We want a radio-controlled show robot to hire out and sell to shopping centres, car dealers and trade fairs. A hidden operator drives it up to people, talks through it, turns its head and shows them their own faces on its television. We expect to build about 12 a year. It's a middle-priced product: cost matters, but it has to look finished from arm's length.

It works indoors, in crowds. Keep it under 1.4 m tall, 800 mm long with everything stowed, and 100 kg. It must pass a 700 mm doorway, turn round in a 1 m aisle, do at least 0.8 m/s, and manage 1:12 ramps and 6 mm door sills. Two hours of show per charge, from our 24 V chargers. The head should look at least 80 degrees each way. It offers guests 5 kg of drinks or leaflets, at least 150 mm further out than where it carries them, and spills mustn't reach the electrics. It has to stay up when shoved with 120 N at 1.1 m height, and take a 50 N hand on the tip of an arm (the arms needn't move). A child who grabs the head mustn't get hurt. It stops if the signal drops, and a bystander can stop it too. If it dies, one person pushes it away without tools.

It must take the kit we buy: a 9-inch television (230 x 238 mm front), a portable video recorder (75 x 203 x 182), a car radio-cassette (128 x 178 x 50), an eight-track (150 x 120 x 55), a colour camera (64 x 64 x 140, 1/4-20 thread) and 4-inch car speakers. Tapes get changed during a show. We're a general prototype shop with wood, plastics, metal and paint departments and an electronics bench, and we have outside suppliers for moulding, casting, plating, springs and gears.

The designer's answer:

**What the crowd and the floor ask**

With 5 kg aboard I allow 93 kg, or 912 N. A 1:12 ramp pulls back with 912 × 0.083 = 76 N, and rolling drag at 2.5 % adds 23 N. On 200 mm wheels that is about 5 N m at each of two driven wheels. A 6 mm sill against a 100 mm castor needs 0.54 of that castor's load, roughly 170 N. The 120 N shove at 1.1 m is the case that sizes the stance and the waist.

**Turning in a 1 m aisle**

The two driven wheels stand at mid-length, with a castor at each end. The furthest point, the tray's corner, then sweeps a radius of 0.45 m. With the axle 200 mm further back it would sweep about 0.63 m, too much for the aisle.

Wheels in the middle bring a problem at ramps. On a rigid frame, with the tyres at the foot of a 1:12 ramp, the front castor is 14 mm up and the tyres hang 8 mm off the floor. Castors sprung softly enough to give that 8 mm would let a tall body nod at each stop. So both drives and the rear castor ride on one rocker, pivoted 100 mm behind the axle. The ramp's foot asks 14 / 269 = 3.0 degrees of it going forwards, and 3.3 in reverse, when the castors trail the other way; it has 3.3. At the crest a rubber buffer stops it at 2 degrees and a castor lifts instead; the tyres stay down. Cork discs damp it.

**Driving, braking and pushing it home**

Each wheel has a 24 V wheelchair gearmotor: 95 rpm, 6 N m running and 15 N m peak, against the 5 N m needed. That gives 1.0 m/s, and 300 N of peak push for sills. A spring-applied brake of 1 N m acts through the 32:1 worm, while the ramp asks 3.8 N m at the wheel.

With that brake closed behind the worm gear the robot can't be pushed, so the wheel must come free. It runs on a bronze bush, and two 6 mm pins in a spring-loaded knob lock it to a keyed hub. At peak torque each pin carries 15 / 0.046 = 326 N, or 12 MPa in shear. The pins enter the wheel by 5.5 mm. A lever behind each side hatch draws the knob 7 mm and stays on a magnet, so no tools are needed. A folded guard closes in the tyre beside the hand.

**Staying upright**

Tyres and castors give only a diamond of support. Four anti-tip wheels stand in the corners, 8.5 mm off the floor, which clears the sill. Going forwards, the foot of the ramp takes 155 × 14 / 269 = 8.1 mm of that before the rubber squashes, so clearance there isn't shown. Once they land, tipping sideways takes 863 × 0.24 / 1.1 = 188 N, a little less as the robot leans. The two 10.5 kg batteries sit low, near the axle.

**A steel skeleton under a moulded skin**

A shell that carried the load would need thick walls and close tolerances. Instead, a welded frame, mostly of 25.4 mm square steel tube, 1.6 mm thick, carries everything, and four uprights reach the waist. The shove puts 30 N of sway on each: 30 × 522 / 1,137 mm³ = 14 MPa at the foot.

At 12 a year, injection tools can't be paid back, and hand-laid fibreglass costs hours of labour for each set. Closed shapes (base, torso, arms) are rotation-moulded in nylon, with 4 mm walls and 3 mm in the arms. Open ones (front panel, tray, collar) are vacuum-formed in 3 mm ABS. Both processes want draft, round corners and an even wall, and both vary in size. The shell's four corner bolts therefore float 3.7 mm each way. Brackets and plates are laser-cut, and folded where needed, so they need no tooling.

The torso stands on four M6 bolts through a 6.35 mm aluminium plate, with steel spacers that keep the clamping off the nylon. The shove makes 60 N m there, about 0.4 kN on each rear bolt.

**A head that gives way**

Mounted straight on a 6 mm motor shaft, the head would put 12 N m into it when shoved: 566 MPa. It turns on a 150 mm ball ring instead, open in the middle for the camera's cables. A 35 rpm motor drives it 4:1, so it turns at 52 degrees/s with 2 N m; its inertia and the drag of the cables should need under 1 N m. A friction clutch slips at about 3 N m, which is 25 N at the face. Limit switches end the travel at 90 degrees, backed by stop screws.

**Offering the tray**

A tray fixed in its forward place would make the robot about 900 mm long. This one runs out 175 mm on two ball slides rated 20 kg, half of which stay engaged. A 40 N magnetic catch holds it at either end; hard braking pulls with about 7.5 kg × 3.2 m/s² = 24 N. Its floor has no open hole, and the sign's lead enters through a sealed grommet 27 mm above it.

A moulded arm hung from the shoulder alone would swing out. Each also has a screw at the elbow and one under the forearm, on a steel bracket. A 50 N hand at the tip, levering against the elbow's screw, puts 50 × 312 / 138 = 113 N on that bracket: 113 × 70 / 77 mm³ = 103 MPa.

**Power, stopping and wiring**

Two 12 V 33 Ah batteries in series hold 792 Wh. I estimate 165 W on average, and a two-hour discharge yields perhaps 70 % of the capacity, so about three hours. Each battery has its own 60 A fuse, and a 50 A fuse guards the drives.

Key, receiver fail-safe, stop button and start button lie in series with one contactor. After any stop, nothing moves until start is pressed. The red button is on the back of the head, in reach of a bystander. All leads to torso and head pass one 37-pole connector that mates as the torso is lowered.

**Building and servicing**

The frame is welded, then its pivot seats are reamed in line. Rocker, drives, shelves and electronics go on and are tested with the wheels raised. The shell comes down over them, then tray, torso, arms and head. Recorder, batteries, front panel and bumper go in last, so they come out first. The recorder and radio-cassette face the side hatches, and the eight-track lies behind the rear one.

**Check against the brief**

- Height 1,271 mm, length 723 mm, width 580 mm over the hatch screws: met.
- Mass 88 kg: met.
- Turning in 1 m: met, 0.90 m with the tray in.
- Speed 1.0 m/s: met.
- 1:12 ramp: torque met; grip on wet tile to be tested. Reversing over the ramp's foot: missed; the rear anti-tip wheels drop 155 × 19.4 / 333 = 9.0 mm, touch, and can unload the tyres. All four must be set higher, then tested.
- 6 mm sill: not yet met, and to be tested. A sill hit at full speed may put 1.9 kN on the front castor, which is rated for 70 kg. With no help from its legs' fixing, the 6.35 mm bridge above it sees 950 × 59.8 / 457 = 124 MPa; one of 4.76 mm would see 224 MPa, close to yield. Before release the castor must be changed for one whose maker allows that shock; the rear castor meets the same sill, and its shock must be worked out by then too. The model still has the front castor rated for 70 kg.
- 120 N shove: to be tested; by calculation it stays up. The robot starts to rock at an estimated 90 to 100 N and leans 2 to 3 degrees, or about 5 straight forwards, before a corner wheel lands. That comes of clearing ramps; the buyer has yet to be asked whether it will do.
- 50 N on an arm: to be tested; the forearm bracket is at 103 MPa.
- Two hours, 24 V charging: run time to be tested; the charging socket is fitted, with three poles and a 5 A fuse. We need the buyer's word on the chargers' plug and current.
- Head 90 degrees each way: met. A child grabbing the head: open until the clutch's slip is set and tested.
- 5 kg, 175 mm further out: met. Spills: open; the sign stands on the tray's floor, and the model shows no seal in its end caps' seams. Seal them, then test.
- Stop on lost signal and by a bystander: provided, to be tested.
- Pushing without tools: met, by one lever on each side and 23 N on the level, 99 N up a ramp.
- The listed kit: met, but for the television. Its 230 × 238 mm front has no play in an opening of that size, which must be cut larger. Tapes are reached through the hatches.
- Finish at arm's length: to be judged on the first robot.
- Cost: not costed.

design.py (build123d, millimetres) builds the pieces and their assembly, and ends with product, the parts list, where each made piece names the folder of its shop programs. Its other words: bodies: what moves as one, the first standing still; joins: how the copies of a body hold; joints: a tree, each at 0 in the pose drawn; stops: copies that meet at the end of a range; couples: gears, screws, belts and cables; followers: pushed along until they touch; rolls: how it runs on the floor; springs: their two ends; cables: drawn only; order: each copy with the way it comes from, and how far; show: about six seconds of the product at work; along: threaded on before the wire is fixed; slings: cloth or cord fast to two bodies; carries: the load of its use; yearly: how many are made in a year; spec: the ratings, loads, sizes and flows of such a product; drives: what moves each axis; tools: tool points with their payload. Part 1 of 5:

FILE: design.py
"""Radio-controlled show robot: two driven wheels, a panning camera head, a chest television and a sliding tray.

The robot faces -y, its left is +x; the head axis and the wheel axle cross at x = y = 0.
"""
import math
from functools import cache

from build123d import *


# ---------------------------------------------------------------- sizes: outside
THIN, LIGHT, SHEET, STOUT, HEAVY, PLATE, THICK_PLATE, MOTOR_PLATE_T, BUMPER_LUG_T = 1.52, 1.9, 2.28, 3.04, 3.42, 4.76, 6.35, 7.94, 12.7  # stock gauges
SHELL_WALL = 4
PANEL_WALL = 3

# Base: two side cheeks, and between them a recessed middle with a nose in front and a round bulge behind
BASE_HALF, BASE_FRONT, BASE_REAR = 284, -331, 322
BASE_FOOT, BASE_KNEE, BASE_TOP = 70, 128, 605
FRONT_SLOPE, REAR_SLOPE, SIDE_LEAN = 33, 30, 2
KNEE_R, CHEEK_R, CHEEK_EDGE_R = 30, 16, 12
MOULD_FOOT = 52  # the moulding is closed here, and is cut open at BASE_FOOT
RECESS, RECESS_HALF, RAMP = PANEL_WALL, 225, 6
WAIST, WAIST_R = BASE_TOP - RECESS, 8
NOSE_HALF, NOSE_Y, NOSE_Z, NOSE_LEAN, NOSE_DRAFT, NOSE_R, NOSE_BLEND = 202, -209, 393, 8, 2, 24, 8
BACK_R, BULGE_DRAFT, BULGE_BLEND = 188, 2.5, 30
PANEL_HALF, PANEL_BACK, PANEL_TOP = 224, -163, 590
FRONT_OPENING = (172, 144, 520)  # half width, foot and top of the opening through which the batteries come out
OPENING_R = 10
PANEL_SCREW_LOW, PANEL_SCREW_HIGH = 98, (120, 555)
PANEL_PLAY = 1.5  # on each side of the nose, for the tolerance of the two mouldings

# Torso and collar
TORSO_HALF, CHEST_FOOT, CHEST_TOP, SHOULDER_ARCH = 213, 697, 992, 510
CHEST_Y, CHEST_Z, CHEST_LEAN = -205.5, 846, 15
BEVEL_LOW, BEVEL_HIGH, BEVEL_DEPTH = (168, 700), (135, 950), 52  # half width of the chest face at two heights
WING_Y, WING_SWEEP, TORSO_CORNER_R, SHOULDER_R, COLLAR_BLEND = 42, 25, 26, 19, 16
BACK_DRAFT, TORSO_TOP, FOOT_Y, TORSO_EDGE_R = 4, 994, 6, 8
TORSO_MOUTH = 236  # opening under the turntable
COLLAR_TOP, COLLAR_BORE_R, COLLAR_EDGE_R = 1026, 137, 8  # a ring of its own, bonded on the torso
PAD_Z, PAD_HEIGHT, PAD_DEPTH, PAD_RAMP = 864, 96, 15, 28
DATA_PLATE, DATA_SCREWS = (128, 78, 1.21), (116, 66)
TV_W, TV_H, TV_FOOT, TV_TOP, TV_BACK = 230, 238, 732, 959, 30
TV_SCREWS = [(-60, -170), (60, -170)]  # reached from under the chest
MIC_Z, MIC_D = 973, 9.7
BEVEL_LAMPS = [(184 + 1.75 * k, 911 - 38.5 * k) for k in range(5)]  # (x, z)
CHEST_LAMP_X, CHEST_LAMPS = 129, [863 - 45 * k for k in range(4)]
COLLAR_LAMP_Z, COLLAR_LAMPS = 1003, (-4, 7)  # degrees behind the side
COLLAR_SCREW_Z, COLLAR_SCREW_ANGLE, COLLAR_PILOT = 999, 40, 2.3  # degrees from the front
LAMP_HOLE, SMALL_LAMP_HOLE, GLUE_LINE = 8, 6, 0.1

# Arms: the side outline as (y, z, corner radius)
RIVET_NUT_HOLE, RIVET_NUT_HEAD, LINK_W, LINK_Z, LINK_Y, LINK_PITCH = 9, 1.5, 22, 725, -20, 52  # the screw at the elbow holds a link in the gap behind the arm
ARM_IN = TORSO_HALF + 2 * RIVET_NUT_HEAD + PLATE
ARM_OUT, ARM_TOP, FOREARM_TOP, ARM_FOOT, ARM_TIP, ARM_WALL = 284, 956, 705, 607, -332, 3
ARM_OUTLINE = [(-74, ARM_TOP, 28), (-44, FOREARM_TOP, 45), (ARM_TIP, FOREARM_TOP, 22), (ARM_TIP, 634, 22), (-180, ARM_FOOT, 80), (56, ARM_FOOT, 45), (122, 668, 45), (88, ARM_TOP, 55)]
ARM_TAPER_Y, ARM_TIP_X, ARM_LEAN, ARM_EDGE_R, ARM_INNER_R = -205, 246, 4, 20, 7
SLOT_X, SLOT_Y, SLOT_W, SLOT_L, SLOT_R, FIN_HEIGHT = 253, -168, 24, 78, 3.5, 26
STRAP_Y, STRAP_W, STRAP_TAB, STRAP_TIP, STRAP_TOP, STRAP_SCREW_X, STRAP_PITCH, ARM_BOLT_X = 5, 84, 40, 245, 986, 189, 36, 236
OUTRIGGER_X, OUTRIGGER_Y, OUTRIGGER_W, OUTRIGGER_HOLE, OUTRIGGER_PITCH = 243, -158, 50, 8, 30  # a third screw, under the forearm, keeps the arm from swinging out

# Tray
TRAY_HALF, TRAY_FRONT, TRAY_BACK, TRAY_TOP, TRAY_SKIRT, TRAY_FLOOR = 212, -398, -6, 690, 629, 645
TRAY_RIM, TRAY_FRONT_RIM, TRAY_DRAFT, TRAY_CORNER_R, TRAY_EDGE_R = 19, 23, 3, 14, 6
TRAY_SCREWS = [(x, y) for x in (-138, 138) for y in (-255, -90)]
SIGN_W, SIGN_CAP, SIGN_SCREWS, SIGN_CAP_SCREWS = 254, 6, [(-80, -343), (80, -343)], [(-349, 718), (-359, 694)]
SIGN_OUTLINE = [(-352, 735), (-372, 695), (-365, TRAY_FLOOR), (-318, TRAY_FLOOR), (-290, 682)]
ADAPTER_AT, ADAPTER, ADAPTER_SCREWS = (-152, -330), (38, 46, 38), [(0, -14), (0, 14)]
SIGN_HOLES = SIGN_SCREWS + [(ADAPTER_AT[0] + x, ADAPTER_AT[1] + y) for x, y in ADAPTER_SCREWS]

# Head
DISC_R, DISC_TOP, DISC_T, DISC_EDGE_R = 133, 1034, 8, 3
NECK_W, NECK_L, NECK_R, NECK_BORE, NECK_SCREWS = 83, 131, 3, 25, 90
DRUM_R, DRUM_Z, DRUM_REAR, DRUM_WALL, DRUM_EDGE_R, DRUM_SEAM = 97.5, 1170, 98, 3, 2, 14  # the seam lies this many degrees from the bottom
FACE_R, FACE_Y, FACE_Z = 168, -120, 1154  # the face is bent about a level axis
LENS_Z, LENS_PORT, LENS_RING_D, LENS_RING_H, LENS_HOLE, FACE_LAMP = 1134, 30, 40, 2, 34, (66, 1217)
STOP_Z, SWITCH_HOLE = 1205, 22.3  # the stop button stands on the back of the head
CREST_LAMPS = [-45 + 30 * k for k in range(5)]

# Fittings
SPEAKER_X, SPEAKER_HIGH, SPEAKER_LOW = 108, 433, 220
SPEAKER_FRAME, SPEAKER_BOLTS, SPEAKER_CUT, SPEAKER_FLANGE, SPEAKER_RIM, SPEAKER_GROOVE = 106, 81, 94, 2, 8, 10  # 4-inch car speaker
HATCH_Y, HATCH_Z, HATCH_T, HATCH_CATCH = 33, 158, 3, (-19, 154)  # the middle of the hinge pin
HINGE_GAP, HINGE_L, HINGE_LEAF, HINGE_T, HINGE_ROW, RIVET_PITCH = 4.5, 320, 16, 1, 10, 47
HATCH_OUTLINE = [(-215, -HINGE_GAP / 2, 8), (219, -HINGE_GAP / 2, 14), (107, 162, 12), (-145, 162, 12)]
SIDE_OPENING = [(-190, 21, OPENING_R), (186, 21, OPENING_R), (100, 146, OPENING_R), (-145, 146, OPENING_R)]
REAR_HATCH_W, REAR_HATCH_L, REAR_HATCH_Z, REAR_HATCH_T, REAR_HATCH_EDGE_R, REAR_CATCH = 416, 216, 140, 8, 5, (140, 204)
HATCH_OPEN = 85
CATCH_MAGNET, CATCH_POCKET = (10, 4), (10.2, 1)  # each is bonded in a flat pocket in the shell
REAR_OPENING = [(-190, 21, OPENING_R), (190, 21, OPENING_R), (190, 195, OPENING_R), (-190, 195, OPENING_R)]
STAY_ALONG, STAY_EYE, STAY_HOLE, STAY_D, STAY_ABOVE, STAY_EYE_BELOW = (110, 85, -170), (24, 16, 6), 10, 1.5, 8, 26  # each hatch hangs on a cord when it is open
BUMPER_X, BUMPER_Z, BUMPER_OUT, BUMPER_D, BUMPER_BEND, SLEEVE_TAPER = 198, 110, 43, 12.7, 22, (16, 25, 28)
FOOT_W, FOOT_PITCH, COUNTERSINK = 20, 15, 13.8  # the bolt stands beside the rod
SKIRT_FOOT, SKIRT_T, GUARD_FOOT, GUARD_LEG, GUARD_R, GUARD_SCREW, GUARD_SLOT = 26, 3, 22, 76, 9, 50, 8

# ---------------------------------------------------------------- sizes: inside
CLEAR = {3: 3.4, 4: 4.5, 5: 5.5, 6: 6.6, 8: 9}  # clearance holes
CLINCH = {3: (4.2, 6.3, 1.5), 4: (5.4, 7.9, 2), 5: (6.4, 8.7, 2), 6: (8.7, 11, 4)}  # self-clinching nuts: hole, body, height
INSERT, ACCESS = {3: 4, 4: 5}, {4: 9, 5: 10, 6: 12}  # holes for heat-set inserts, and for a screw's head to pass through
PILOT, WASHER_T = 3.3, 1.6  # the pilot hole is for 4.2 tapping screws
COUNTERSINK_M4 = 9.2

# Chassis of welded square tube
TUBE, TUBE_WALL, TUBE_R = 25.4, 1.6, 2
FRAME_HALF, FRAME_FRONT, FRAME_REAR, SIDE_RAIL_W = 271, -320, 311, 12.7
FRAME_Y, RAIL_Z, RAIL_L = (FRAME_FRONT + FRAME_REAR) / 2, BASE_FOOT - TUBE / 2, FRAME_REAR - FRAME_FRONT - 2 * TUBE
FRAME_PLAY = 3  # what is screwed between welded members stays this far short of them
SIDE_RAIL_L = RAIL_L - 2 * FRAME_PLAY
END_RAILS, SIDE_RAIL_X = (FRAME_FRONT + TUBE / 2, FRAME_REAR - TUBE / 2), FRAME_HALF - SIDE_RAIL_W / 2
TOWER_X, TOWER_FRONT, TOWER_REAR = 112, -143, 113  # centres of the inner rails and uprights
TOWER_HALF, TOWER_TOP = TOWER_X + TUBE / 2, WAIST - SHELL_WALL - THICK_PLATE
BEARER_Y, BEARER_H = 75, 38.1
# The shell's front wall lies on the bumper lugs; its other bolts stand in large holes, which take up the moulding's tolerance
BLOCK_X, BLOCK_L, FLOAT_HOLE, SHELL_WASHER_D, RAIL_SLEEVE = 252, 30, 14, 25, (19.05, 2.8, 22.1)
SPACER_D, SPACER_HOLE, WAIST_PLATE_R, WAIST_PLATE_HALF, WAIST_PLATE_FRONT = 10, 10.2, 176, 112, 22  # steel spacers keep the bolts' pull off the nylon
DECK_Y, DECK_L, DECK_IN, DECK_SCREWS, RAIL_SCREWS, UNIT_X, UNIT_SCREWS = 228, 118, 105, 90, 60, (168, 224), 90
DECK_TOP = BASE_FOOT + THICK_PLATE
DECKS = [(s, FRAME_Y + e * DECK_Y) for e in (-1, 1) for s in (-1, 1)]
TORSO_BOLTS, SLIDE_BOLTS = [(-103, 32), (103, 32), (-45, 100), (45, 100)], [(x, y) for x in (-116, 116) for y in (-116, -30)]
TRUNK_Y, TRUNK_D, LEAD_D = 68, 58, 12  # cable holes
# All leads to torso and head pass one connector, which mates as the torso is lowered
CONNECTOR_D, CONNECTOR_HOLE, CONNECTOR_FLANGE, CONNECTOR_BACK, CONNECTOR_SCREWS = 48, 48.5, 3, 5, [(-34, TRUNK_Y), (34, TRUNK_Y)]

# Rocker: both drives and the rear castor swing on it, so the tyres stay on the floor in hollows, on sills and on 1:12 ramps
SWING_PIVOT, SWING_STOP, SWING = 100, -108, (-2, 3.3)  # along the inner rail; degrees with the tyres raised, and lowered
SWING_HALF, SWING_L, SWING_FOOT, SWING_TAB = TOWER_HALF + 4, 102, 104, 40
# The seats in the bosses and those of the bushes are reamed in line after welding; shims under the screws' heads take up the rocker's width
PIVOT_D, PIVOT_L, PIVOT_BUSH_D, PIVOT_FLANGE, PIVOT_SHIM = 10, 20, 12, 1, 2
BOSS_D, BOSS_L, BOSS_SEAT, BOSS_HOLE, BOSS_FACE = 15.875, 31, 6.4, 16, TOWER_HALF + 1.5
# Each stop screw carries a rubber buffer in the plate's slot, and presses a cork disc on the plate with 120 N: together the discs damp the rocker with 20 N m
STOP_L, BUFFER, STOP_SLOT_W, DAMPER_D, DAMPER_LINING = 40, (20, 10), 23, 40, 2
DAMPER_SEAT = SWING_HALF + MOTOR_PLATE_T + DAMPER_LINING + STOUT
DAMPER_SPRING = dict(wire=2, outer=15, active_coils=5, free_length=26, fitted_length=BOSS_FACE - BOSS_SEAT + STOP_L - DAMPER_SEAT)
TIP_D, TIP_W, TIP_AXLE, TIP_X, TIP_IN, TIP_CLEAR = 50, 19, (8, 20), 230, 43, 8.5

# Drive wheels. Along the axle, 0 is the tyre's inner side.
WHEEL_R, WHEEL_W, WHEEL_X, RIM_R = 100, 50, 190, 80
GEARBOX_X, GEARBOX_BOLTS, GEARBOX_PILOT = SWING_HALF + MOTOR_PLATE_T, [(y, z) for y in (-73, 73) for z in (89, 135)], 30
WORM_X, WORM_Y, MOTOR_D, MOTOR_FOOT, MOTOR_TOP, BRAKE_D, BRAKE_H, BRAKE_TOP = 155, -39, 63, 149, 259, 50, 25, 72
JOURNAL_D, SHAFT_D, KEY, KEY_L = 20, 17, 5, 25  # 17 mm shaft with a DIN 6885 key
BUSH_D, BUSH_L, BUSH_FLANGE = 26, 25, 3
WEB_OUT, RIM_OUT, RIM_WALL = 27, 47, 6
HUB_IN, HUB_FLANGE, HUB_OUT, HUB_D, SLEEVE_OD = 27.5, 8, 67, 58, 26
PIN_D, PIN_L, PIN_R, PIN_SEAT, PIN_GRIP, PULL = 6, 24, 23, 10, 0.03, 9
KNOB_IN, KNOB_FLOOR, KNOB_BORE, KNOB_D, KNOB_FLANGE = HUB_IN + HUB_FLANGE, 5, 33, 88, 3
RETAINER_D, RETAINER_T = 40, STOUT
RELEASE_SPRING = dict(wire=1.8, outer=31.5, active_coils=3, free_length=35, fitted_length=HUB_OUT - KNOB_IN - KNOB_FLOOR)

# Wheel guards: each is bolted to a motor plate, and closes the tyre in down to the chassis
TYRE_GAP, WHEEL_GUARD_X, WHEEL_GUARD_FOOT, WHEEL_GUARD_BOLTS = 5, WHEEL_X + WHEEL_W + 4, 60, [(y, z) for y in (-119, 119) for z in (106, 128)]

# Release levers: each hangs on a wheel guard, behind a side hatch. Pushed in, it draws the knob 7 and stays on a magnet;
# pulled off that, it is held on its rest screw by a spring, and the screw sets its nose NOSE_GAP off the knob
LEVER_BLOCK, LEVER_PIN, LEVER_HOLE, LEVER_PLAY, LEVER_SWING, NOSE_GAP = (12.7, 66, 50.8), (5, 6), 5.1, 0.2, 10, 2.5
LEVER_X, LEVER_Z = WHEEL_GUARD_X + SHEET + LEVER_BLOCK[0] / 2, 156
LEVER_MAGNET, MAGNET_POCKET, MAGNET_PROUD, LATCH_Z, REST_Y, REST_POCKET, BLOCK_SCREWS = (20, 6), 20.5, 0.5, 31, 22, (9, 6), [(-14, 9), (14, 9)]  # about the pivot
HANDLE_HALF, HANDLE_FOOT, HANDLE_TOP, HANDLE_IN = 60, 17, 47, LEVER_BLOCK[0] / 2 + MAGNET_PROUD
LEVER_SPRING = dict(wire=0.6, outer=8, active_coils=5, free_length=18, fitted_length=11.4)

# Castors: 100 mm wheels, which swivel 10 clear of the end rails
CASTOR_Y, CASTOR_H, CASTOR_D, CASTOR_W, CASTOR_TRAIL, CASTOR_PLATE, CASTOR_BOLTS = (-201, 192), 128, 100, 32, 32, (100, 85, 3), (80, 60)
BRIDGE_HALF, BRIDGE_L, BRIDGE_T, BRIDGE_BEND = 103, 86, THICK_PLATE, 7  # the bridge over the front castor takes the knocks of sills and cobbles

# Batteries (U1 case), shelves and what stands on them
BATTERY, BATTERY_Y, BATTERY_GAP, BATTERY_PLAY, TERMINAL, TERMINAL_SUNK = (195, 130, 165), -14, 7, 1.5, (72, 32), 3
BATTERY_PAD = (180, 14, 2)  # foam inside the tray's lips, squeezed to BATTERY_PLAY
BATTERY_LIFT, BATTERY_HANDLE, TERMINAL_FUSE_H = 35, (110, 18, 28), 30  # lifted over the tray's lip and the front castor
BATTERY_FOOT, HOLD_DOWN_X, TRAY_LIP, SIDE_LIP = BASE_FOOT + BEARER_H + LIGHT, 30, 20, 200
SHELF_Z, SHELF_HALF, SHELF_FLANGE, SHELF_BOLT = 462, 160, 28, 17
# The recorder stands behind the left hatch, the radio behind the right one, and the eight-track lies across behind the rear one
RECORDER, RECORDER_IN, RECORDER_REAR, RECORDER_Z = (75, 203, 182), 190, TOWER_REAR - TUBE / 2 - STOUT, 220
RECORDER_Y = RECORDER_REAR - RECORDER[1] / 2
# Two thumb screws hold the recorder. Its foot swings out of the left opening, about a line on its inner face, and it slides out and is brought level over the open hatch
RECORDER_SCREWS, RECORDER_SWING, RECORDER_SWING_Z = [(240, 242), (240, 282)], 55, 264
RECORDER_FLOOR, RECORDER_ROWS, RECORDER_EDGE = (191, 232), (238, 266), 9
PLAYER, PLAYER_X, PLAYER_Y, PLAYER_Z = (128, 178, 50), -194, 104, 215  # car radio case
PLAYER_SCREWS, BRACKET_SCREWS = [(-190, TOWER_REAR + y) for y in (-30, 30)], (178, 198)
EIGHT_TRACK, EIGHT_TRACK_AT, EIGHT_TRACK_Z, EIGHT_TRACK_PITCH, PLAYER_SHELF_SCREWS = (150, 120, 55), (-27, 192), 156, (110, 80), (170, 190)
SHELF_UNITS = {"Amplifier": ((-95, -15), (110, 170, 50)), "Voice receiver": ((95, -57), (110, 100, 32)), "Return transmitter": ((122, 50), (60, 60, 22)), "Radio receiver": ((62, 50), (42, 60, 20))}
EAR, EAR_T, SOCKET_H, SOCKET_IN = 7, 2, 6, 10
RECORDER_SOCKETS, PLAYER_SOCKET, EIGHT_TRACK_SOCKETS, TV_SOCKETS = [(x, z) for z in (312, 334) for x in (204, 228)], (-172, 40), (204, 222), [(-14, 790), (-6, 760)]
SEQUENCER, SEQUENCER_AT, SEQUENCER_HOLES = (66, 110), (0, -45), (56, 100)
BOX_HALF, BOX_BACK, BOX_FACE, BOX_FOOT, BOX_TOP, BOX_SCREW_Z = 122, TOWER_REAR + TUBE / 2, 209, 216, 275, 288
BOARD, BOARD_AT, BOARD_HOLES, BOARD_T, STANDOFF, LID_POST = (140, 72), (-46, 167), (130, 62), 1.6, 8, 50
KEY_AT, SOCKET_AT, START_AT, LID_NOTCHES = (80, 238), (-60, 260), (42, 238), [(BOARD_AT[0], 116), (70, 76)]  # middle and width of the notches for the leads
# Keyed plugs, about the middle of their board
PLUG_H = 10
CONTROL_PLUGS = {"supply": (60, 6), **{name: (x, -28) for name, x in zip(("sound", "recorder", "television", "pan motor", "lamps", "sign", "receiver", "limits", "interlock"), (-53, -42, -31, -20, -9, 2, 18, 37, 53))}}
SEQUENCER_PLUGS = {"supply": (0, 47), "right": (-20, -38), "head": (0, -38), "left": (20, -38)}

# Tray slides and television cradle
SLIDE_X, SLIDE_Z, SLIDE_FRONT, SLIDE_L, SLIDE_H, SLIDE_T, SLIDE_OPENS = 168, 622.5, -352, 350, 35, 10, 245
TRAY_TRAVEL = 175  # half of each slide stays engaged
RUNNER_H, SLIDE_WALL, SLIDE_HOLE, SLIDE_SCREWS, RUNNER_SCREWS = 26.6, 1.2, 4.3, (37, 150, 325), (62, 300)
FLANGE_FRONT, SLIDE_FLOOR, CARRIER_FRONT, CARRIER_REAR = -330, WAIST + STOUT, -305, -24
# The sign's lead comes through a gland in the shell, runs in an energy chain beside the catches, and enters the tray high in its rear wall
LEAD_X, GLAND_Y, GLAND_HOLE, SIGN_LEAD_D, TRAY_HOLE, TRAY_HOLE_Z, TRAY_REAR_RIM = 50, -98, 12.2, 3, 8, 672, 14
CHAIN, CHAIN_ENDS_Y, CHAIN_END_L, CHAIN_EAR, CHAIN_SCREWS = (11, 8), (-145, -40), 16, 2.5, 19
# One magnetic catch holds the tray in, the other stops it and holds it out
MAGNET_X, TAB_Y, MAGNET_CASE, MAGNET_EAR, MAGNET_SCREWS, STRIKE, STRIKE_SCREWS = (-60, -10), -18, (46, 14, 13), 3, (35, 7.4), (40, 12, 1.2), 31
CRADLE_HALF, CRADLE_FOOT, CRADLE_FRONT, CRADLE_REAR, CRADLE_SCREWS = 85, 112, -212, -14, [(x, y) for x in (-101, 101) for y in (-190, -40)]

# Head drive
PAN_PLATE_R, PAN_SCREW_R, PAN_TOP = 133, 126, TORSO_TOP + STOUT
RING_OUT, RING_MID, RING_IN, RING_H, RING_LIFT, RING_SCREWS = 75, 62, 48, 8, 1, (68.5, 55)
MODULE, GEAR_TEETH, PINION_TEETH, FACE_WIDTH, BACKLASH = 1.5, 96, 24, 6, 0.15
PAN_MOTOR_Y, PAN_RANGE = MODULE * (GEAR_TEETH + PINION_TEETH) / 2, 90
GEAR_SEAT, FELT_GAP, FELT_T, DISC_FOOT = PAN_TOP + RING_H + RING_LIFT, 4.2, 4, DISC_TOP - DISC_T
GEAR_Z, GEAR_TOP, GEAR_HUB_R, GEAR_BORE = PAN_TOP + RING_H + FELT_GAP, DISC_FOOT - STOUT, 64, 50
MOTOR_SHAFT, MOTOR_OFFSET, MOTOR_RING, PINION_BORE = 6, 7, 31, 12
CLUTCH_FOOT, CLUTCH_TOP, CLUTCH_D, CLUTCH_STEM, CLUTCH_SCREW_Z, LINING_T = TORSO_TOP + 6.5, 1024, 22, 10, TORSO_TOP + 10.6, 1
DISC_SPRING_H = 0.85  # 1.15 free
STRIKER_R, STRIKER_W, STRIKER_FOOT, END_ANGLE = 105.5, 54, PAN_TOP + 1.5, PAN_RANGE + 1
LIMIT_AT, LIMIT_T, LIMIT_PITCH, LIMIT_HINGE = (91, 0), 6.4, 9.5, (-8.6, 7.6)  # pressed 2.4 at the end stop: it switches at 2.0 and bears 2.8
SADDLE_W, SADDLE_FRONT, SADDLE_TOP, SADDLE_SCREWS = 64, -62, 1092, (14, 1086)
PILLAR_D, PILLAR_L, PILLAR_THREAD, PILLAR_HOLE = 10, 60, 12, 10.2  # two steel pillars locate disc, neck and drum, and take the screws' pull
BACK_PLATE_T, CAMERA, CAMERA_SCREW_Y = 6, (64, 140, 64), -28
SLED_TOP, SLED_REAR = LENS_Z - CAMERA[2] / 2, DRUM_REAR - BACK_PLATE_T / 2


# ---------------------------------------------------------------- helpers
UP = (Align.CENTER, Align.CENTER, Align.MIN)
DOWN = (Align.CENTER, Align.CENTER, Align.MAX)
SIDES = (-1, 1)  # right, left
FLIP = Rot(180, 0, 0)


def sin(degrees):
    return math.sin(math.radians(degrees))


def cos(degrees):
    return math.cos(math.radians(degrees))


def tan(degrees):
    return math.tan(math.radians(degrees))


def grid(size, at=(0, 0)):
    """The four corners of a rectangle."""
    return [(at[0] + u * size[0] / 2, at[1] + v * size[1] / 2) for u in SIDES for v in SIDES]


def ring(radius, count=4, start=45):
    return [(radius * cos(start + 360 * k / count), radius * sin(start + 360 * k / count)) for k in range(count)]


def facing(at, way, across=None):
    """A place whose z axis points along way."""
    normal = Vector(way).normalized()
    across = Vector(across or ((0, 1, 0) if abs(normal.X) > 0.5 else (1, 0, 0)))
    return Location(Plane(at, across - normal * normal.dot(across), normal))


def outline(corners, inset=0):
    """A polygon of (u, v) or (u, v, radius) corners, drawn in by inset."""
    turn = sum(a[0] * b[1] - a[1] * b[0] for a, b in zip(corners, [*corners[1:], corners[0]]))
    with BuildSketch() as shape:
        Polygon(*[c[:2] for c in corners[:: 1 if turn > 0 else -1]], align=None)
        for u, v, radius in (c for c in corners if len(c) > 2):
            fillet(shape.vertices().sort_by_distance((u, v, 0))[0], radius)
        if inset:
            offset(amount=-inset)
    return shape.sketch


def bent(points, thickness, radius=None):
    """The section of a bent sheet: the points run along one face, and the metal lies to their left."""
    radius = radius or thickness
    ways = [(Vector(b) - Vector(a)).normalized() for a, b in zip(points, points[1:])]
    near, far = [], []
    for point, before, after in zip(points, [ways[0], *ways], [*ways, ways[-1]]):
        mitre = Vector(-before.Y - after.Y, before.X + after.X) * (thickness / (1 + before.dot(after)))
        turn = before.cross(after).Z
        radii = [(), ()] if abs(turn) < 1e-6 else [(radius + thickness,), (radius,)][:: 1 if turn > 0 else -1]
        near.append((*point, *radii[0]))
        far.append((point[0] + mitre.X, point[1] + mitre.Y, *radii[1]))
    return outline(near + far[::-1])


def creases(part):
    """The edges at which two faces meet at an angle."""
    sides = {}
    for face in part.faces():
        for edge in face.edges():
            sides.setdefault(edge, []).append(face)
    return [e for e, f in sides.items() if len(f) == 2 and f[0].normal_at(e @ 0.5).get_angle(f[1].normal_at(e @ 0.5)) > 5]


def holes(places, diameter, depth=20):
    """Holes in the part in hand; each runs depth deep from its place, against the place's z axis."""
    with Locations(*[(place if isinstance(place, Location) else Pos(*place)) * Pos(0, 0, 2) for place in places]):
        Cylinder(diameter / 2, depth + 2, align=DOWN, mode=Mode.SUBTRACT)


def slab(x, y, z):
    """A box between two values on each axis."""
    return Solid.make_box(x[1] - x[0], y[1] - y[0], z[1] - z[0], Plane((x[0], y[0], z[0])))


def turned(profile):
    """A body of revolution about z from (radius, z) corners."""
    with BuildPart() as body:
        with BuildSketch(Plane.XZ):
            add(outline(profile))
        revolve(axis=Axis.Z)
    return body.part


def eased(corners):
    """(radius, z) corners; a third number chamfers the corner by that much."""
    points = []
    for before, corner, after in zip([corners[-1], *corners], corners, [*corners[1:], corners[0]]):
        here = Vector(corner[:2])
        points += [tuple(here + (Vector(other[:2]) - here).normalized() * corner[2])[:2] for other in (before, after)] if len(corner) > 2 else [corner]
    return points


def gear_outline(teeth):
    """Involute teeth of MODULE at 20 degrees, one of them on +x."""
    pitch = MODULE * teeth / 2
    base, root, tip = pitch * cos(20), pitch - 1.25 * MODULE, pitch + MODULE
    involute = lambda r: math.degrees(math.tan(a := math.acos(min(base / r, 1))) - a)
    half = lambda r: 90 / teeth - math.degrees(BACKLASH / 2 / pitch) + involute(pitch) - involute(r)
    spot = lambda r, angle: (r * cos(angle), r * sin(angle))
    with BuildLine() as tooth:
        for side in SIDES:
            ThreePointArc(*[spot(r, side * half(r)) for r in (root, pitch, tip)])
        Line(spot(tip, -half(tip)), spot(tip, half(tip)))
        Line(spot(root, half(root)), spot(root, 360 / teeth - half(root)))
    return Face(Wire([edge.rotate(Axis.Z, 360 * k / teeth) for k in range(teeth) for edge in tooth.edges()]))


# ---------------------------------------------------------------- places
def front_y(z):
    """The recessed front slope of the base."""
    return BASE_FRONT + RECESS / cos(FRONT_SLOPE) + (z - BASE_KNEE) * tan(FRONT_SLOPE)


def rear_y(z):
    return BASE_REAR - RECESS / cos(REAR_SLOPE) - (z - BASE_KNEE) * tan(REAR_SLOPE)


def nose_y(z):
    return NOSE_Y + (z - NOSE_Z) * tan(NOSE_LEAN)


def side_x(z):
    return BASE_HALF - (z - BASE_FOOT) * tan(SIDE_LEAN)


def chest_y(z):
    return CHEST_Y + (z - CHEST_Z) * tan(CHEST_LEAN)


def back_r(z):
    """Radius of the torso's round back, which runs on as the collar."""
    return BACK_R - (z - WAIST) * tan(BACK_DRAFT)


def bevel(side):
    """The plane between the chest face and the torso's side."""
    low, high = (Vector(side * x, chest_y(z), z) for x, z in (BEVEL_LOW, BEVEL_HIGH))
    rear = Vector(side * TORSO_HALF, low.Y + BEVEL_DEPTH, low.Z)
    return Plane(low, z_dir=(rear - low).cross(high - low) * side)


def on_bevel(side, x, z):
    plane = bevel(side)
    return facing(Axis((side * x, 0, z), (0, 1, 0)).intersect(plane), plane.z_dir)


def on_face(x, z):
    """A place on the head's bent face."""
    angle = math.degrees(math.asin((z - FACE_Z) / FACE_R))
    return facing((x, FACE_Y + FACE_R * (1 - cos(angle)), z), (0, -cos(angle), sin(angle)))


CHEST_WAY = Vector(0, -cos(CHEST_LEAN), sin(CHEST_LEAN))
SLOPE_WAY = Vector(0, -cos(FRONT_SLOPE), sin(FRONT_SLOPE))
NOSE_WAY = Vector(0, -cos(NOSE_LEAN), sin(NOSE_LEAN))
REAR_WAY = Vector(0, cos(REAR_SLOPE), sin(REAR_SLOPE))
FORWARD, REARWARD = (0, -1, 0), (0, 1, 0)
CHEST = facing((0, CHEST_Y, CHEST_Z), CHEST_WAY)
PAD = facing((0, back_r(PAD_Z) - PAD_DEPTH, PAD_Z), (0, cos(BACK_DRAFT), sin(BACK_DRAFT)), (-1, 0, 0))
MIC = facing((0, chest_y(MIC_Z), MIC_Z), CHEST_WAY)
SPEAKERS = [facing(Vector(s * SPEAKER_X, y, z) + way * PANEL_WALL, way) for y, z, way in ((nose_y(SPEAKER_HIGH), SPEAKER_HIGH, NOSE_WAY), (front_y(SPEAKER_LOW), SPEAKER_LOW, SLOPE_WAY)) for s in SIDES]
SPEAKER_SCREWS = [place * Pos(*spot) for place in SPEAKERS for spot in grid((SPEAKER_BOLTS, SPEAKER_BOLTS))]
PANEL_SCREWS = [facing((0, BASE_FRONT, PANEL_SCREW_LOW), FORWARD), *[facing(Vector(s * PANEL_SCREW_HIGH[0], nose_y(PANEL_SCREW_HIGH[1]), PANEL_SCREW_HIGH[1]) + NOSE_WAY * PANEL_WALL, NOSE_WAY) for s in SIDES]]
BUMPER_FEET = [facing((s * BUMPER_X, BASE_FRONT, BUMPER_Z), FORWARD, (s, 0, 0)) for s in SIDES]
BUMPER_BOLTS = [place * Pos(FOOT_PITCH, 0) for place in BUMPER_FEET]
# On a hinge, x runs along the pin, y up the wall and z out of it
HINGES = [*[facing((s * side_x(HATCH_Z), HATCH_Y, HATCH_Z), (s * cos(SIDE_LEAN), 0, sin(SIDE_LEAN)), (0, s, 0)) for s in SIDES], facing((0, rear_y(REAR_HATCH_Z), REAR_HATCH_Z), REAR_WAY, (-1, 0, 0))]
CATCHES = [*[hinge * Pos(s * HATCH_CATCH[0], HATCH_CATCH[1]) for s, hinge in zip(SIDES, HINGES)], HINGES[2] * Pos(*REAR_CATCH)]
OPENING_TOPS = [corners[2][1] for corners in (SIDE_OPENING, SIDE_OPENING, REAR_OPENING)]
STAY_KNOTS = [hinge * Pos(u, top + STAY_ABOVE) for hinge, u, top in zip(HINGES, STAY_ALONG, OPENING_TOPS)]
STAY_EYES = [knot * facing((0, -STAY_EYE_BELOW, HINGE_GAP), (1, 0, 0), (0, -1, 0)) for knot in STAY_KNOTS]
HATCH_SCREWS = [(RIVET_PITCH * k, HINGE_ROW) for k in range(-3, 4)]
WALL_RIVETS = [(RIVET_PITCH * k, HINGE_ROW) for k in (-2.5, -0.5, 0.5, 2.5)]
BIG_LAMPS = [on_bevel(s, x, z) for s in SIDES for x, z in BEVEL_LAMPS]
SMALL_LAMPS = [facing((s * CHEST_LAMP_X, chest_y(z), z), CHEST_WAY) for s in SIDES for z in CHEST_LAMPS]
RING_LAMPS = [facing((s * back_r(COLLAR_LAMP_Z) * cos(a), back_r(COLLAR_LAMP_Z) * sin(a), COLLAR_LAMP_Z), (s * cos(a), sin(a), tan(BACK_DRAFT))) for s in SIDES for a in COLLAR_LAMPS]
COLLAR_SCREWS = [Rot(0, 0, s * COLLAR_SCREW_ANGLE) * facing((0, -back_r(COLLAR_SCREW_Z), COLLAR_SCREW_Z), (0, -1, tan(BACK_DRAFT))) for s in SIDES]
HEAD_LAMPS = [*[Pos(0, y, DRUM_Z + DRUM_R) for y in CREST_LAMPS], on_face(*FACE_LAMP)]
HANDS = [Pos(0, STRAP_Y) * Rot(0, 0, 180), Pos(0, STRAP_Y)]  # the right and the left shoulder
STRAP_SLOPE = math.degrees(math.asin(STRAP_SCREW_X / SHOULDER_ARCH))
STRAP_SEAT = (STRAP_SCREW_X, CHEST_TOP - SHOULDER_ARCH * (1 - cos(STRAP_SLOPE)))
STRAP_HOLES = [facing((STRAP_SEAT[0], s * STRAP_PITCH / 2, STRAP_SEAT[1]), (sin(STRAP_SLOPE), 0, cos(STRAP_SLOPE))) for s in SIDES]
STRAP_SEATS = [hand * hole for hand in HANDS for hole in STRAP_HOLES]
TORSO_SEATS = [facing((s * TORSO_HALF, LINK_Y - LINK_PITCH, LINK_Z), (s, 0, 0)) for s in SIDES]
ARM_SEATS = [facing((s * ARM_IN, LINK_Y, LINK_Z), (-s, 0, 0)) for s in SIDES]
PILLARS = [(0, s * NECK_SCREWS / 2) for s in SIDES]
TURNS = [Rot(0, 0, 90 - 90 * s) for s in SIDES]  # bring what is drawn for the left side to its own
PIVOTS, SWING_STOPS = ([facing((s * BOSS_FACE, y, RAIL_Z), (s, 0, 0)) for s in SIDES] for y in (SWING_PIVOT, SWING_STOP))
TIP_Y = (END_RAILS[0] + TIP_IN, END_RAILS[1] - TIP_IN)
TIP_AXLES = [facing((s * TIP_X, y, TIP_CLEAR + TIP_D / 2), (s, 0, 0)) for y in TIP_Y for s in SIDES]
WHEEL_GUARD_SEATS = [turn * facing((GEARBOX_X + SHEET, y, z), (1, 0, 0)) for turn in TURNS for y, z in WHEEL_GUARD_BOLTS]
LEVERS = [turn * Pos(LEVER_X, 0, LEVER_Z) for turn in TURNS]
# About the lever's pivot. The handle's inner face lies flat on the magnet when it is pushed in
LEVER_PINS = [facing((0, e * LEVER_BLOCK[1] / 2, 0), (0, e, 0)) for e in SIDES]
BLOCK_SEATS = [facing((WHEEL_GUARD_X - LEVER_X, y, z), (-1, 0, 0)) for y, z in BLOCK_SCREWS]
MAGNET_FLOOR = facing((HANDLE_IN - LEVER_MAGNET[1], 0, LATCH_Z), (1, 0, 0))
SPRING_FLOOR = facing((LEVER_BLOCK[0] / 2 - REST_POCKET[1], REST_Y, LATCH_Z), (1, 0, 0))
HANDLE = Rot(0, LEVER_SWING, 0) * facing((HANDLE_IN, 0, 0), (1, 0, 0))
REST_SEAT = facing(((HANDLE_IN + STOUT) / cos(LEVER_SWING) + (LATCH_Z + 3.8) * tan(LEVER_SWING), REST_Y, LATCH_Z), (1, 0, 0))  # the rim of its head bears
AXLES = [facing((s * WHEEL_X, 0, WHEEL_R), (s, 0, 0)) for s in SIDES]
GUARD_OUT = SKIRT_T + LIGHT
GUARDS = [Pos(x, y) * Rot(0, 0, 90 * k) for k, (x, y) in enumerate([(FRAME_HALF + GUARD_OUT, FRAME_REAR + GUARD_OUT), (-FRAME_HALF - GUARD_OUT, FRAME_REAR + GUARD_OUT), (-FRAME_HALF - GUARD_OUT, FRAME_FRONT - GUARD_OUT), (FRAME_HALF + GUARD_OUT, FRAME_FRONT - GUARD_OUT)])]
GUARD_SCREWS = [facing((-GUARD_SCREW, 0, RAIL_Z), REARWARD), facing((0, -GUARD_SCREW, RAIL_Z), (1, 0, 0))]
END_SKIRTS = [facing((0, FRAME_FRONT, RAIL_Z), FORWARD), facing((0, FRAME_REAR, RAIL_Z), REARWARD, (-1, 0, 0))]
SIDE_SKIRTS = [facing((s * FRAME_HALF, FRAME_Y, RAIL_Z), (s, 0, 0), (0, s, 0)) for s in SIDES]
LIMITS = [Location(Plane((s * LIMIT_AT[0], LIMIT_AT[1], PAN_TOP + LIMIT_T / 2), (0, 1, 0), (0, 0, -s))) for s in SIDES]
LIMIT_SCREWS = [(s * LIMIT_AT[0], LIMIT_AT[1] + e * LIMIT_PITCH / 2) for s in SIDES for e in SIDES]
STOP_SCREWS = [tuple(Vector(s * (STRIKER_W / 2 + 5), -STRIKER_R - 0.5).rotate(Axis.Z, s * END_ANGLE))[:2] for s in SIDES]  # the striker's edge meets their heads
PAN_MOTOR_SCREWS = [(x, y + PAN_MOTOR_Y + MOTOR_OFFSET) for x, y in ring(MOTOR_RING / 2, 6, 30) if abs(x) > 1]
PAN_LEADS = [(s * 85, 28) for s in SIDES]
SHELF_SCREWS = [(x, y + e * (size[1] / 2 + EAR)) for (x, y), size in SHELF_UNITS.values() for e in SIDES]
BATTERIES = [Pos(0, BATTERY_Y + e * (BATTERY[1] + BATTERY_GAP) / 2, BATTERY_FOOT) * Rot(0, 0, 90 - 90 * e) for e in SIDES]
TRAY_INSIDE = (BATTERY[0] / 2 + BATTERY_PLAY, BATTERY[1] + BATTERY_GAP / 2 + BATTERY_PLAY)
BATTERY_PADS = [facing((u * TRAY_INSIDE[0], BATTERY_Y + v * TRAY_INSIDE[1], BATTERY_FOOT + TRAY_LIP / 2 + 1), (-u, -v, 0)) for u, v in ((-1, 0), (1, 0), (0, -1), (0, 1))]
BOX_SWITCHES = [facing((x, BOX_FACE, z), REARWARD, (-1, 0, 0)) for x, z in (KEY_AT, SOCKET_AT, START_AT)]
STOP_BUTTON = facing((0, DRUM_REAR + BACK_PLATE_T / 2, STOP_Z), REARWARD)
TERMINALS = [(s * TERMINAL[0], TERMINAL[1], BATTERY[2] - TERMINAL_SUNK) for s in SIDES]  # minus, plus
SLIDES = [facing((s * SLIDE_X, SLIDE_FRONT + SLIDE_L / 2, SLIDE_Z), (-s, 0, 0), (0, -1, 0)) for s in SIDES]
# z points the way that the screws' heads face
OUTER_RAIL_SEATS = [facing((s * SLIDE_X, SLIDE_FRONT + y, SLIDE_Z), (-s, 0, 0)) for s in SIDES for y in SLIDE_SCREWS]
INNER_RAIL_SEATS = [facing((s * (SLIDE_X - SLIDE_T), SLIDE_FRONT + y, SLIDE_Z), (s, 0, 0)) for s in SIDES for y in RUNNER_SCREWS]
STRIKES = [facing((x, y, SLIDE_FLOOR + MAGNET_CASE[2] / 2), way) for x, y, way in zip(MAGNET_X, (TAB_Y, TAB_Y - SHEET), (REARWARD, FORWARD))]
STRIKE_SEATS = [place * Pos(s * STRIKE_SCREWS / 2, 0) for place in STRIKES for s in SIDES]
MAGNETS = [Pos(MAGNET_X[0], TAB_Y + STRIKE[2], SLIDE_FLOOR), Pos(MAGNET_X[1], TAB_Y - SHEET - STRIKE[2] - TRAY_TRAVEL, SLIDE_FLOOR) * Rot(0, 0, 180)]
MAGNET_SEATS = [place * Pos(s * MAGNET_SCREWS[0] / 2, MAGNET_SCREWS[1]) for place in MAGNETS for s in SIDES]
OUTRIGGER_SEATS = [facing((s * SLIDE_X, OUTRIGGER_Y + e * OUTRIGGER_PITCH / 2, SLIDE_Z), (-s, 0, 0)) for s in SIDES for e in SIDES]
OUTRIGGERS = [(s * OUTRIGGER_X, OUTRIGGER_Y) for s in SIDES]
TOWER_FACES = [(TOWER_FRONT, -1), (TOWER_REAR, 1)]
CHAIN_ENDS = [Pos(LEAD_X, CHAIN_ENDS_Y[0], SLIDE_FLOOR), Pos(LEAD_X, CHAIN_ENDS_Y[1], TRAY_FLOOR - PANEL_WALL - SHEET) * FLIP]
FIXED_END_SEATS, MOVING_END_SEATS = ([place * Pos(s * CHAIN_SCREWS / 2, 0) for s in SIDES] for place in CHAIN_ENDS)
TRAY_ENTRY = facing((LEAD_X, TRAY_BACK - TRAY_REAR_RIM - (TRAY_TOP - TRAY_HOLE_Z) * tan(TRAY_DRAFT), TRAY_HOLE_Z), (0, -cos(TRAY_DRAFT), sin(TRAY_DRAFT)))
CONNECTORS = [Pos(0, TRUNK_Y, TOWER_TOP) * FLIP, Pos(0, TRUNK_Y, WAIST + SHELL_WALL + THICK_PLATE)]  # socket and plug
RECORDER_SEATS = [facing((x, RECORDER_REAR, z), REARWARD) for x, z in RECORDER_SCREWS]
RECORDER_BRACKET_SEATS = [facing((TOWER_HALF + STOUT, y, z), (1, 0, 0)) for y in (TOWER_FRONT, TOWER_REAR) for z in RECORDER_ROWS]
PLAYER_SHELF_SEATS = [facing((s * TOWER_X, BOX_BACK + SHEET, z), REARWARD) for s in SIDES for z in PLAYER_SHELF_SCREWS]
EIGHT_TRACK_SCREWS = grid(EIGHT_TRACK_PITCH, EIGHT_TRACK_AT)

# ---------------------------------------------------------------- skins: solid bodies, drawn in by inset
@cache
def nose_skin(inset, play):
    with BuildPart() as nose:
        front, back, half = -260, 10, NOSE_HALF + play - inset
        spread = (back - front) * tan(NOSE_DRAFT)
        with BuildSketch(Plane.XY.offset(240)):
            Polygon((-half, front), (half, front), (half + spread, back), (-half - spread, back), align=None)
        extrude(amount=BASE_TOP - 230)
        split(bisect_by=Plane((0, NOSE_Y, NOSE_Z), z_dir=NOSE_WAY).offset(-inset), keep=Keep.BOTTOM)
        fillet([e for e in nose.edges() if e.bounding_box().size.Z > 300 and e.center().Y < 0], NOSE_R - inset)
    return nose.part


@cache
def middle_skin(inset, play=0):
    """The base between its cheeks; play widens the nose."""
    reach, over, foot = RECESS_HALF + 15, BASE_TOP + 10, MOULD_FOOT + RECESS
    front, rear = BASE_FRONT + RECESS, BASE_REAR - RECESS
    knees = BASE_KNEE - RECESS * tan(FRONT_SLOPE / 2), BASE_KNEE - RECESS * tan(REAR_SLOPE / 2)
    with BuildPart() as middle:
        with BuildSketch(Plane.YZ):
            add(outline([(front, foot, CHEEK_R - RECESS), (rear, foot, CHEEK_R - RECESS), (rear, knees[1], KNEE_R - RECESS), (rear_y(over), over), (front_y(over), over), (front, knees[0], KNEE_R - RECESS)], inset))
        extrude(amount=reach, both=True)
        add(nose_skin(inset, play))
        with BuildSketch(Plane.XZ):  # the bulge under the torso's back
            Polygon((0, 300), (BACK_R - inset + (WAIST - 300) * tan(BULGE_DRAFT), 300), (BACK_R - inset - (over - WAIST) * tan(BULGE_DRAFT), over), (0, over), align=None)
        revolve(axis=Axis.Z, revolution_arc=180)
        split(bisect_by=Plane.XY.offset(BASE_TOP + 4), keep=Keep.BOTTOM)
        for blend, behind in ((BULGE_BLEND, True), (NOSE_BLEND, False)):
            fillet([e for e in creases(middle.part) if abs(e.center().X) < RECESS_HALF and 200 < e.center().Z < BASE_TOP and (e.center().Y > 0) == behind], blend + inset)
        split(bisect_by=Plane.XY.offset(WAIST - inset), keep=Keep.BOTTOM)
        fillet([e for e in middle.faces().sort_by(Axis.Z)[-1].edges() if abs(e.center().X) < reach - 1], WAIST_R - inset)
    return middle.part


@cache
def base_skin(inset):
    rise = BASE_TOP - BASE_KNEE
    with BuildPart() as base:
        with BuildSketch(Plane.YZ.offset(RECESS_HALF - RAMP + inset / 4)):
            add(outline([(BASE_FRONT, MOULD_FOOT, CHEEK_R), (BASE_REAR, MOULD_FOOT, CHEEK_R), (BASE_REAR, BASE_KNEE, KNEE_R), (BASE_REAR - rise * tan(REAR_SLOPE), BASE_TOP, CHEEK_R),
                         (BASE_FRONT + rise * tan(FRONT_SLOPE), BASE_TOP, CHEEK_R), (BASE_FRONT, BASE_KNEE, KNEE_R)], inset))
        extrude(amount=80)
        split(bisect_by=Plane((BASE_HALF, 0, BASE_FOOT), z_dir=(cos(SIDE_LEAN), 0, sin(SIDE_LEAN))).offset(-inset), keep=Keep.BOTTOM)
        fillet(base.faces().sort_by(Axis.X)[-1].edges(), CHEEK_EDGE_R - inset)
        inner = base.faces().sort_by(Axis.X)[0]
        chamfer(inner.edges(), 2 * RECESS, 2 * RAMP, reference=inner)
        mirror(about=Plane.YZ)
        add(middle_skin(inset))
    return base.part


@cache
def torso_skin(inset):
    low, top = WAIST - 17, COLLAR_TOP
    with BuildPart() as torso:
        with BuildSketch(Plane.XZ):  # arched shoulders on flat sides
            with Locations((0, CHEST_TOP - SHOULDER_ARCH)):
                Circle(SHOULDER_ARCH - inset)
            with Locations((0, low)):
                Rectangle(2 * (TORSO_HALF - inset), 500, align=(Align.CENTER, Align.MIN), mode=Mode.INTERSECT)
        extrude(amount=300, both=True)
        wings = [Plane((s * TORSO_HALF, WING_Y, 0), z_dir=(s * sin(WING_SWEEP), cos(WING_SWEEP), 0)) for s in SIDES]
        for plane in (Plane(CHEST), bevel(-1), bevel(1), *wings):
            split(bisect_by=plane.offset(-inset), keep=Keep.BOTTOM)
        split(bisect_by=Plane.XZ.offset(-120))
        fillet([e for e in torso.edges() if e.bounding_box().size.Z > 200 and e.center().Y < 100], TORSO_CORNER_R - inset)
        fillet([e for e in creases(torso.part) if e.bounding_box().min.Z > 900 and e.center().Y < 119], SHOULDER_R - inset)
        with BuildSketch(Plane.YZ):  # round back and collar
            Polygon((0, low), (back_r(low) - inset, low), (back_r(top) - inset, top), (0, top), align=None)
        revolve(axis=Axis.Z)
        fillet([e for e in creases(torso.part) if low + 5 < e.center().Z < top - 10], COLLAR_BLEND + inset)
        with BuildSketch(Plane.YZ):  # the chest overhangs the tray
            add(outline([(FOOT_Y, CHEST_FOOT, 10), (-320, CHEST_FOOT), (-320, low - 20), (250, low - 20), (250, WAIST), (FOOT_Y, WAIST, 14)], -inset))
        extrude(amount=300, both=True, mode=Mode.SUBTRACT)
        fillet([e for e in creases(torso.part) if e.center().Z < CHEST_FOOT + 10], TORSO_EDGE_R - inset)
        with BuildSketch(Plane(PAD.position, (0, -sin(BACK_DRAFT), cos(BACK_DRAFT)), (1, 0, 0))):  # flat for the data plate
            half, out = PAD_HEIGHT / 2, 2 * PAD_DEPTH
            add(outline([(-half, 0, 12), (-half - 2 * PAD_RAMP, -out), (half + 2 * PAD_RAMP, -out), (half, 0, 12)], -inset))
        extrude(amount=120, both=True, mode=Mode.SUBTRACT)
        fillet([e for e in creases(torso.part) if e.center().Z < TORSO_TOP], 10 - inset)
        split(bisect_by=Plane.XY.offset(TORSO_TOP - inset), keep=Keep.BOTTOM)
        if inset:  # the melt rounds the inside corner
            fillet(torso.faces().filter_by(Plane.XY).sort_by(Axis.Z)[-1].edges(), inset / 2)
    return torso.part


@cache
def arm_skin(inset):
    """The left arm."""
    with BuildPart() as arm:
        with BuildSketch(Plane.YZ.offset(ARM_IN + inset)):
            add(outline(ARM_OUTLINE, inset))
        extrude(amount=80)
        with BuildSketch(Plane((ARM_OUT, 0, FOREARM_TOP), (cos(ARM_LEAN), 0, sin(ARM_LEAN)), (-sin(ARM_LEAN), 0, cos(ARM_LEAN)))):  # the outer face leans in, and tapers to the tip
            add(outline([(-100, 150), (-100, ARM_TIP - 13), (ARM_TIP_X - ARM_OUT, ARM_TIP - 13), (0, ARM_TAPER_Y, 120), (0, 150)], inset))
        extrude(amount=300, both=True, mode=Mode.INTERSECT)
        fillet([e for e in creases(arm.part) if e.center().X > ARM_IN + 12], ARM_EDGE_R - inset)
        fillet(creases(arm.part), ARM_INNER_R - inset)
    return arm.part


@cache
def collar_skin(inset):
    """What lies under the collar's sheet; it runs on below the trim line."""
    low, top, edge = TORSO_TOP - 6, COLLAR_TOP - inset, COLLAR_EDGE_R - inset
    bore = lambda z: COLLAR_BORE_R + inset + (z - TORSO_TOP) * tan(BACK_DRAFT)
    return turned([(bore(low), low), (back_r(low) - inset, low), (back_r(top) - inset, top, edge), (bore(top), top, edge)])


@cache
def tray_skin(inset):
    """What lies under the tray's sheet; it runs on behind and below the trim lines."""
    foot, length = TRAY_SKIRT - 10, TRAY_BACK + 20 - TRAY_FRONT
    spread = (TRAY_TOP - foot) * tan(TRAY_DRAFT) - inset
    pocket = TRAY_BACK - TRAY_REAR_RIM - TRAY_FRONT - TRAY_FRONT_RIM
    with BuildPart() as tray:
        with BuildSketch(Plane.XY.offset(foot)):
            with Locations((0, TRAY_FRONT + length / 2)):
                RectangleRounded(2 * (TRAY_HALF + spread), length + 2 * spread, TRAY_CORNER_R + spread)
        extrude(amount=TRAY_TOP - inset - foot, taper=TRAY_DRAFT)
        with BuildSketch(Plane.XY.offset(TRAY_TOP)):
            with Locations((0, TRAY_FRONT + TRAY_FRONT_RIM + pocket / 2)):
                RectangleRounded(2 * (TRAY_HALF - TRAY_RIM + inset), pocket + 2 * inset, TRAY_CORNER_R + inset)
        extrude(amount=TRAY_FLOOR - inset - TRAY_TOP, taper=TRAY_DRAFT, mode=Mode.SUBTRACT)
        fillet([e for e in creases(tray.part) if e.center().Z > TRAY_TOP - 10], TRAY_EDGE_R - inset)
        fillet([e for e in creases(tray.part) if e.center().Z > TRAY_SKIRT], TRAY_EDGE_R + inset)
    return tray.part


# ---------------------------------------------------------------- shells and covers
def side_opening(side):
    return [(side * u, v, r) for u, v, r in SIDE_OPENING]


def make_base_shell():
    half, foot, top = FRONT_OPENING
    with BuildPart() as shell:
        add(base_skin(0))
        add(base_skin(SHELL_WALL), mode=Mode.SUBTRACT)
        split(bisect_by=Plane.XY.offset(BASE_FOOT))
        with BuildSketch(Plane.XZ.offset(-NOSE_Y - 40)):
            with Locations((0, (foot + top) / 2)):
                RectangleRounded(2 * half, top - foot, OPENING_R)
        extrude(amount=200, mode=Mode.SUBTRACT)
        for hinge, corners in zip(HINGES, (side_opening(-1), side_opening(1), REAR_OPENING)):
            with BuildSketch(Plane(hinge)):
                add(outline(corners))
            extrude(amount=2 * SHELL_WALL, both=True, mode=Mode.SUBTRACT)
            holes([hinge * Pos(*spot) for spot in WALL_RIVETS], 3.1, 8)
        holes(STAY_KNOTS, 3.1, 8)
        holes(CATCHES, *CATCH_POCKET)
        holes(PANEL_SCREWS, INSERT[4], 12)
        holes(BUMPER_BOLTS, CLEAR[8], 12)
        holes([(x, y, WAIST) for x, y in TORSO_BOLTS + SLIDE_BOLTS], FLOAT_HOLE, 8)
        holes([seat * Pos(0, 0, -STOUT) for seat in MAGNET_SEATS[:2]], CLEAR[8], 8)  # room for the tips of the tray catch's screws
        holes([(0, TRUNK_Y, WAIST)], TRUNK_D, 8)
        holes([(LEAD_X, GLAND_Y, WAIST)], GLAND_HOLE, 8)
    return shell.part


def make_mounting_block():
    """Bonded inside the base shell; its origin is on the bolt."""
    reach = END_RAILS[0] - BASE_FRONT - SHELL_WALL
    with BuildPart() as block:
        add(slab((-TUBE / 2, TUBE / 2), (-reach, BLOCK_L - reach), (0, TUBE)))
        holes([(0, 0, TUBE)], 6, TUBE)
    return block.part


def make_front_panel():
    with BuildPart() as panel:
        add(middle_skin(-PANEL_WALL, PANEL_PLAY))
        add(slab((-PANEL_HALF, PANEL_HALF), (BASE_FRONT - 10, PANEL_BACK), (BASE_FOOT, PANEL_TOP)), mode=Mode.INTERSECT)
        add(middle_skin(0, PANEL_PLAY), mode=Mode.SUBTRACT)
        holes(SPEAKERS, SPEAKER_CUT, 8)
        holes(SPEAKER_SCREWS, CLEAR[4], 8)
        holes(PANEL_SCREWS, CLEAR[5], 8)
        holes(BUMPER_BOLTS, CLEAR[8], 8)
    return panel.part


def make_side_hatch():
    with BuildPart() as hatch:
        with BuildSketch():
            add(outline(HATCH_OUTLINE))
            with Locations(*HATCH_SCREWS):
                Circle(CLEAR[3] / 2, mode=Mode.SUBTRACT)
        extrude(amount=HATCH_T)
    return hatch.part


def make_rear_hatch():
    with BuildPart() as hatch:
        with BuildSketch():
            with Locations((0, (REAR_HATCH_L - HINGE_GAP) / 2)):
                RectangleRounded(REAR_HATCH_W, REAR_HATCH_L, OPENING_R)
        extrude(amount=REAR_HATCH_T)
        fillet(hatch.faces().sort_by(Axis.Z)[-1].edges(), REAR_HATCH_EDGE_R)
    return hatch.part


def make_stay_eye():
    """Cemented by its edge inside a hatch"""
    long, high, thick = STAY_EYE
    with BuildPart() as eye:
        with BuildSketch():
            add(outline([(-long / 2, 0), (long / 2, 0), (long / 4, high, 5), (-long / 4, high, 5)]))
            with Locations((0, STAY_HOLE)):
                Circle(STAY_D, mode=Mode.SUBTRACT)
        extrude(amount=thick / 2, both=True)
    return eye.part


def stay_cord(top):
    """About its knot on the shell. It hangs in a loop while the hatch is shut, and comes taut over the opening's top edge at HATCH_OPEN"""
    eye = Vector(top + STAY_ABOVE - STAY_EYE_BELOW, HINGE_GAP / 2 - STAY_HOLE).rotate(Axis.Z, HATCH_OPEN)
    taut = (eye - Vector(top, -HINGE_GAP / 2)).length + STAY_ABOVE + 2 * SHELL_WALL
    bar = STAY_EYE[1] - STAY_HOLE - STAY_D  # of the eye, round which the cord is tied
    turn, middle = (math.hypot(bar, STAY_EYE[2]) + STAY_D) / 2, HINGE_GAP - STAY_EYE[1] + bar / 2
    loop, inside = (STAY_EYE_BELOW - taut) / 2, middle - turn - STAY_D
    knots = [(0, 0, STAY_D), (0, -STAY_EYE_BELOW, inside)]
    with BuildPart() as cord:
        with BuildLine() as path:
            FilletPolyline(knots[0], (0, 0, inside - 12), (0, loop, inside - 12), (0, loop, inside), knots[1], radius=5)
        with BuildSketch(Plane.XY.offset(STAY_D)):
            Circle(STAY_D / 2)
        sweep(path=path.wire())
        with Locations(*knots):
            Cylinder(2.5, 2 * STAY_D)
        with Locations(facing((0, -STAY_EYE_BELOW, middle), REARWARD)):
            Torus(turn, STAY_D / 2)
    return cord.part


def make_torso():
    with BuildPart() as torso:
        add(torso_skin(0))
        add(torso_skin(SHELL_WALL), mode=Mode.SUBTRACT)
        with BuildSketch(Plane(CHEST)):
            RectangleRounded(TV_W, TV_H, SLOT_R)
        extrude(amount=2 * SHELL_WALL, both=True, mode=Mode.SUBTRACT)
        holes([(0, 0, TORSO_TOP)], TORSO_MOUTH, 6)
        holes([(x, y, TORSO_TOP) for x, y in ring(PAN_SCREW_R)], INSERT[4], 6)
        holes([(s * (COLLAR_BORE_R + 11), 0, TORSO_TOP) for s in SIDES], SMALL_LAMP_HOLE, 6)  # leads of the collar lamps
        holes([Pos(0, TRUNK_Y, WAIST) * FLIP], TRUNK_D, 6)
        holes([Pos(x, y, WAIST) * FLIP for x, y in TORSO_BOLTS], SPACER_HOLE, 6)
        holes([Pos(x, y, CHEST_FOOT) * FLIP for x, y in CRADLE_SCREWS], CLEAR[4], 6)
        holes([Pos(x, y, CHEST_FOOT) * FLIP for x, y in TV_SCREWS], ACCESS[4], 6)
        holes(BIG_LAMPS, LAMP_HOLE, 7)
        holes(SMALL_LAMPS, SMALL_LAMP_HOLE, 7)
        holes([MIC], MIC_D + 0.1, 6)
        holes([PAD * Pos(*spot) for spot in grid(DATA_SCREWS)], INSERT[3], 7)
        holes(STRAP_SEATS, INSERT[4], 7)
        holes(TORSO_SEATS, RIVET_NUT_HOLE, 7)
    return torso.part
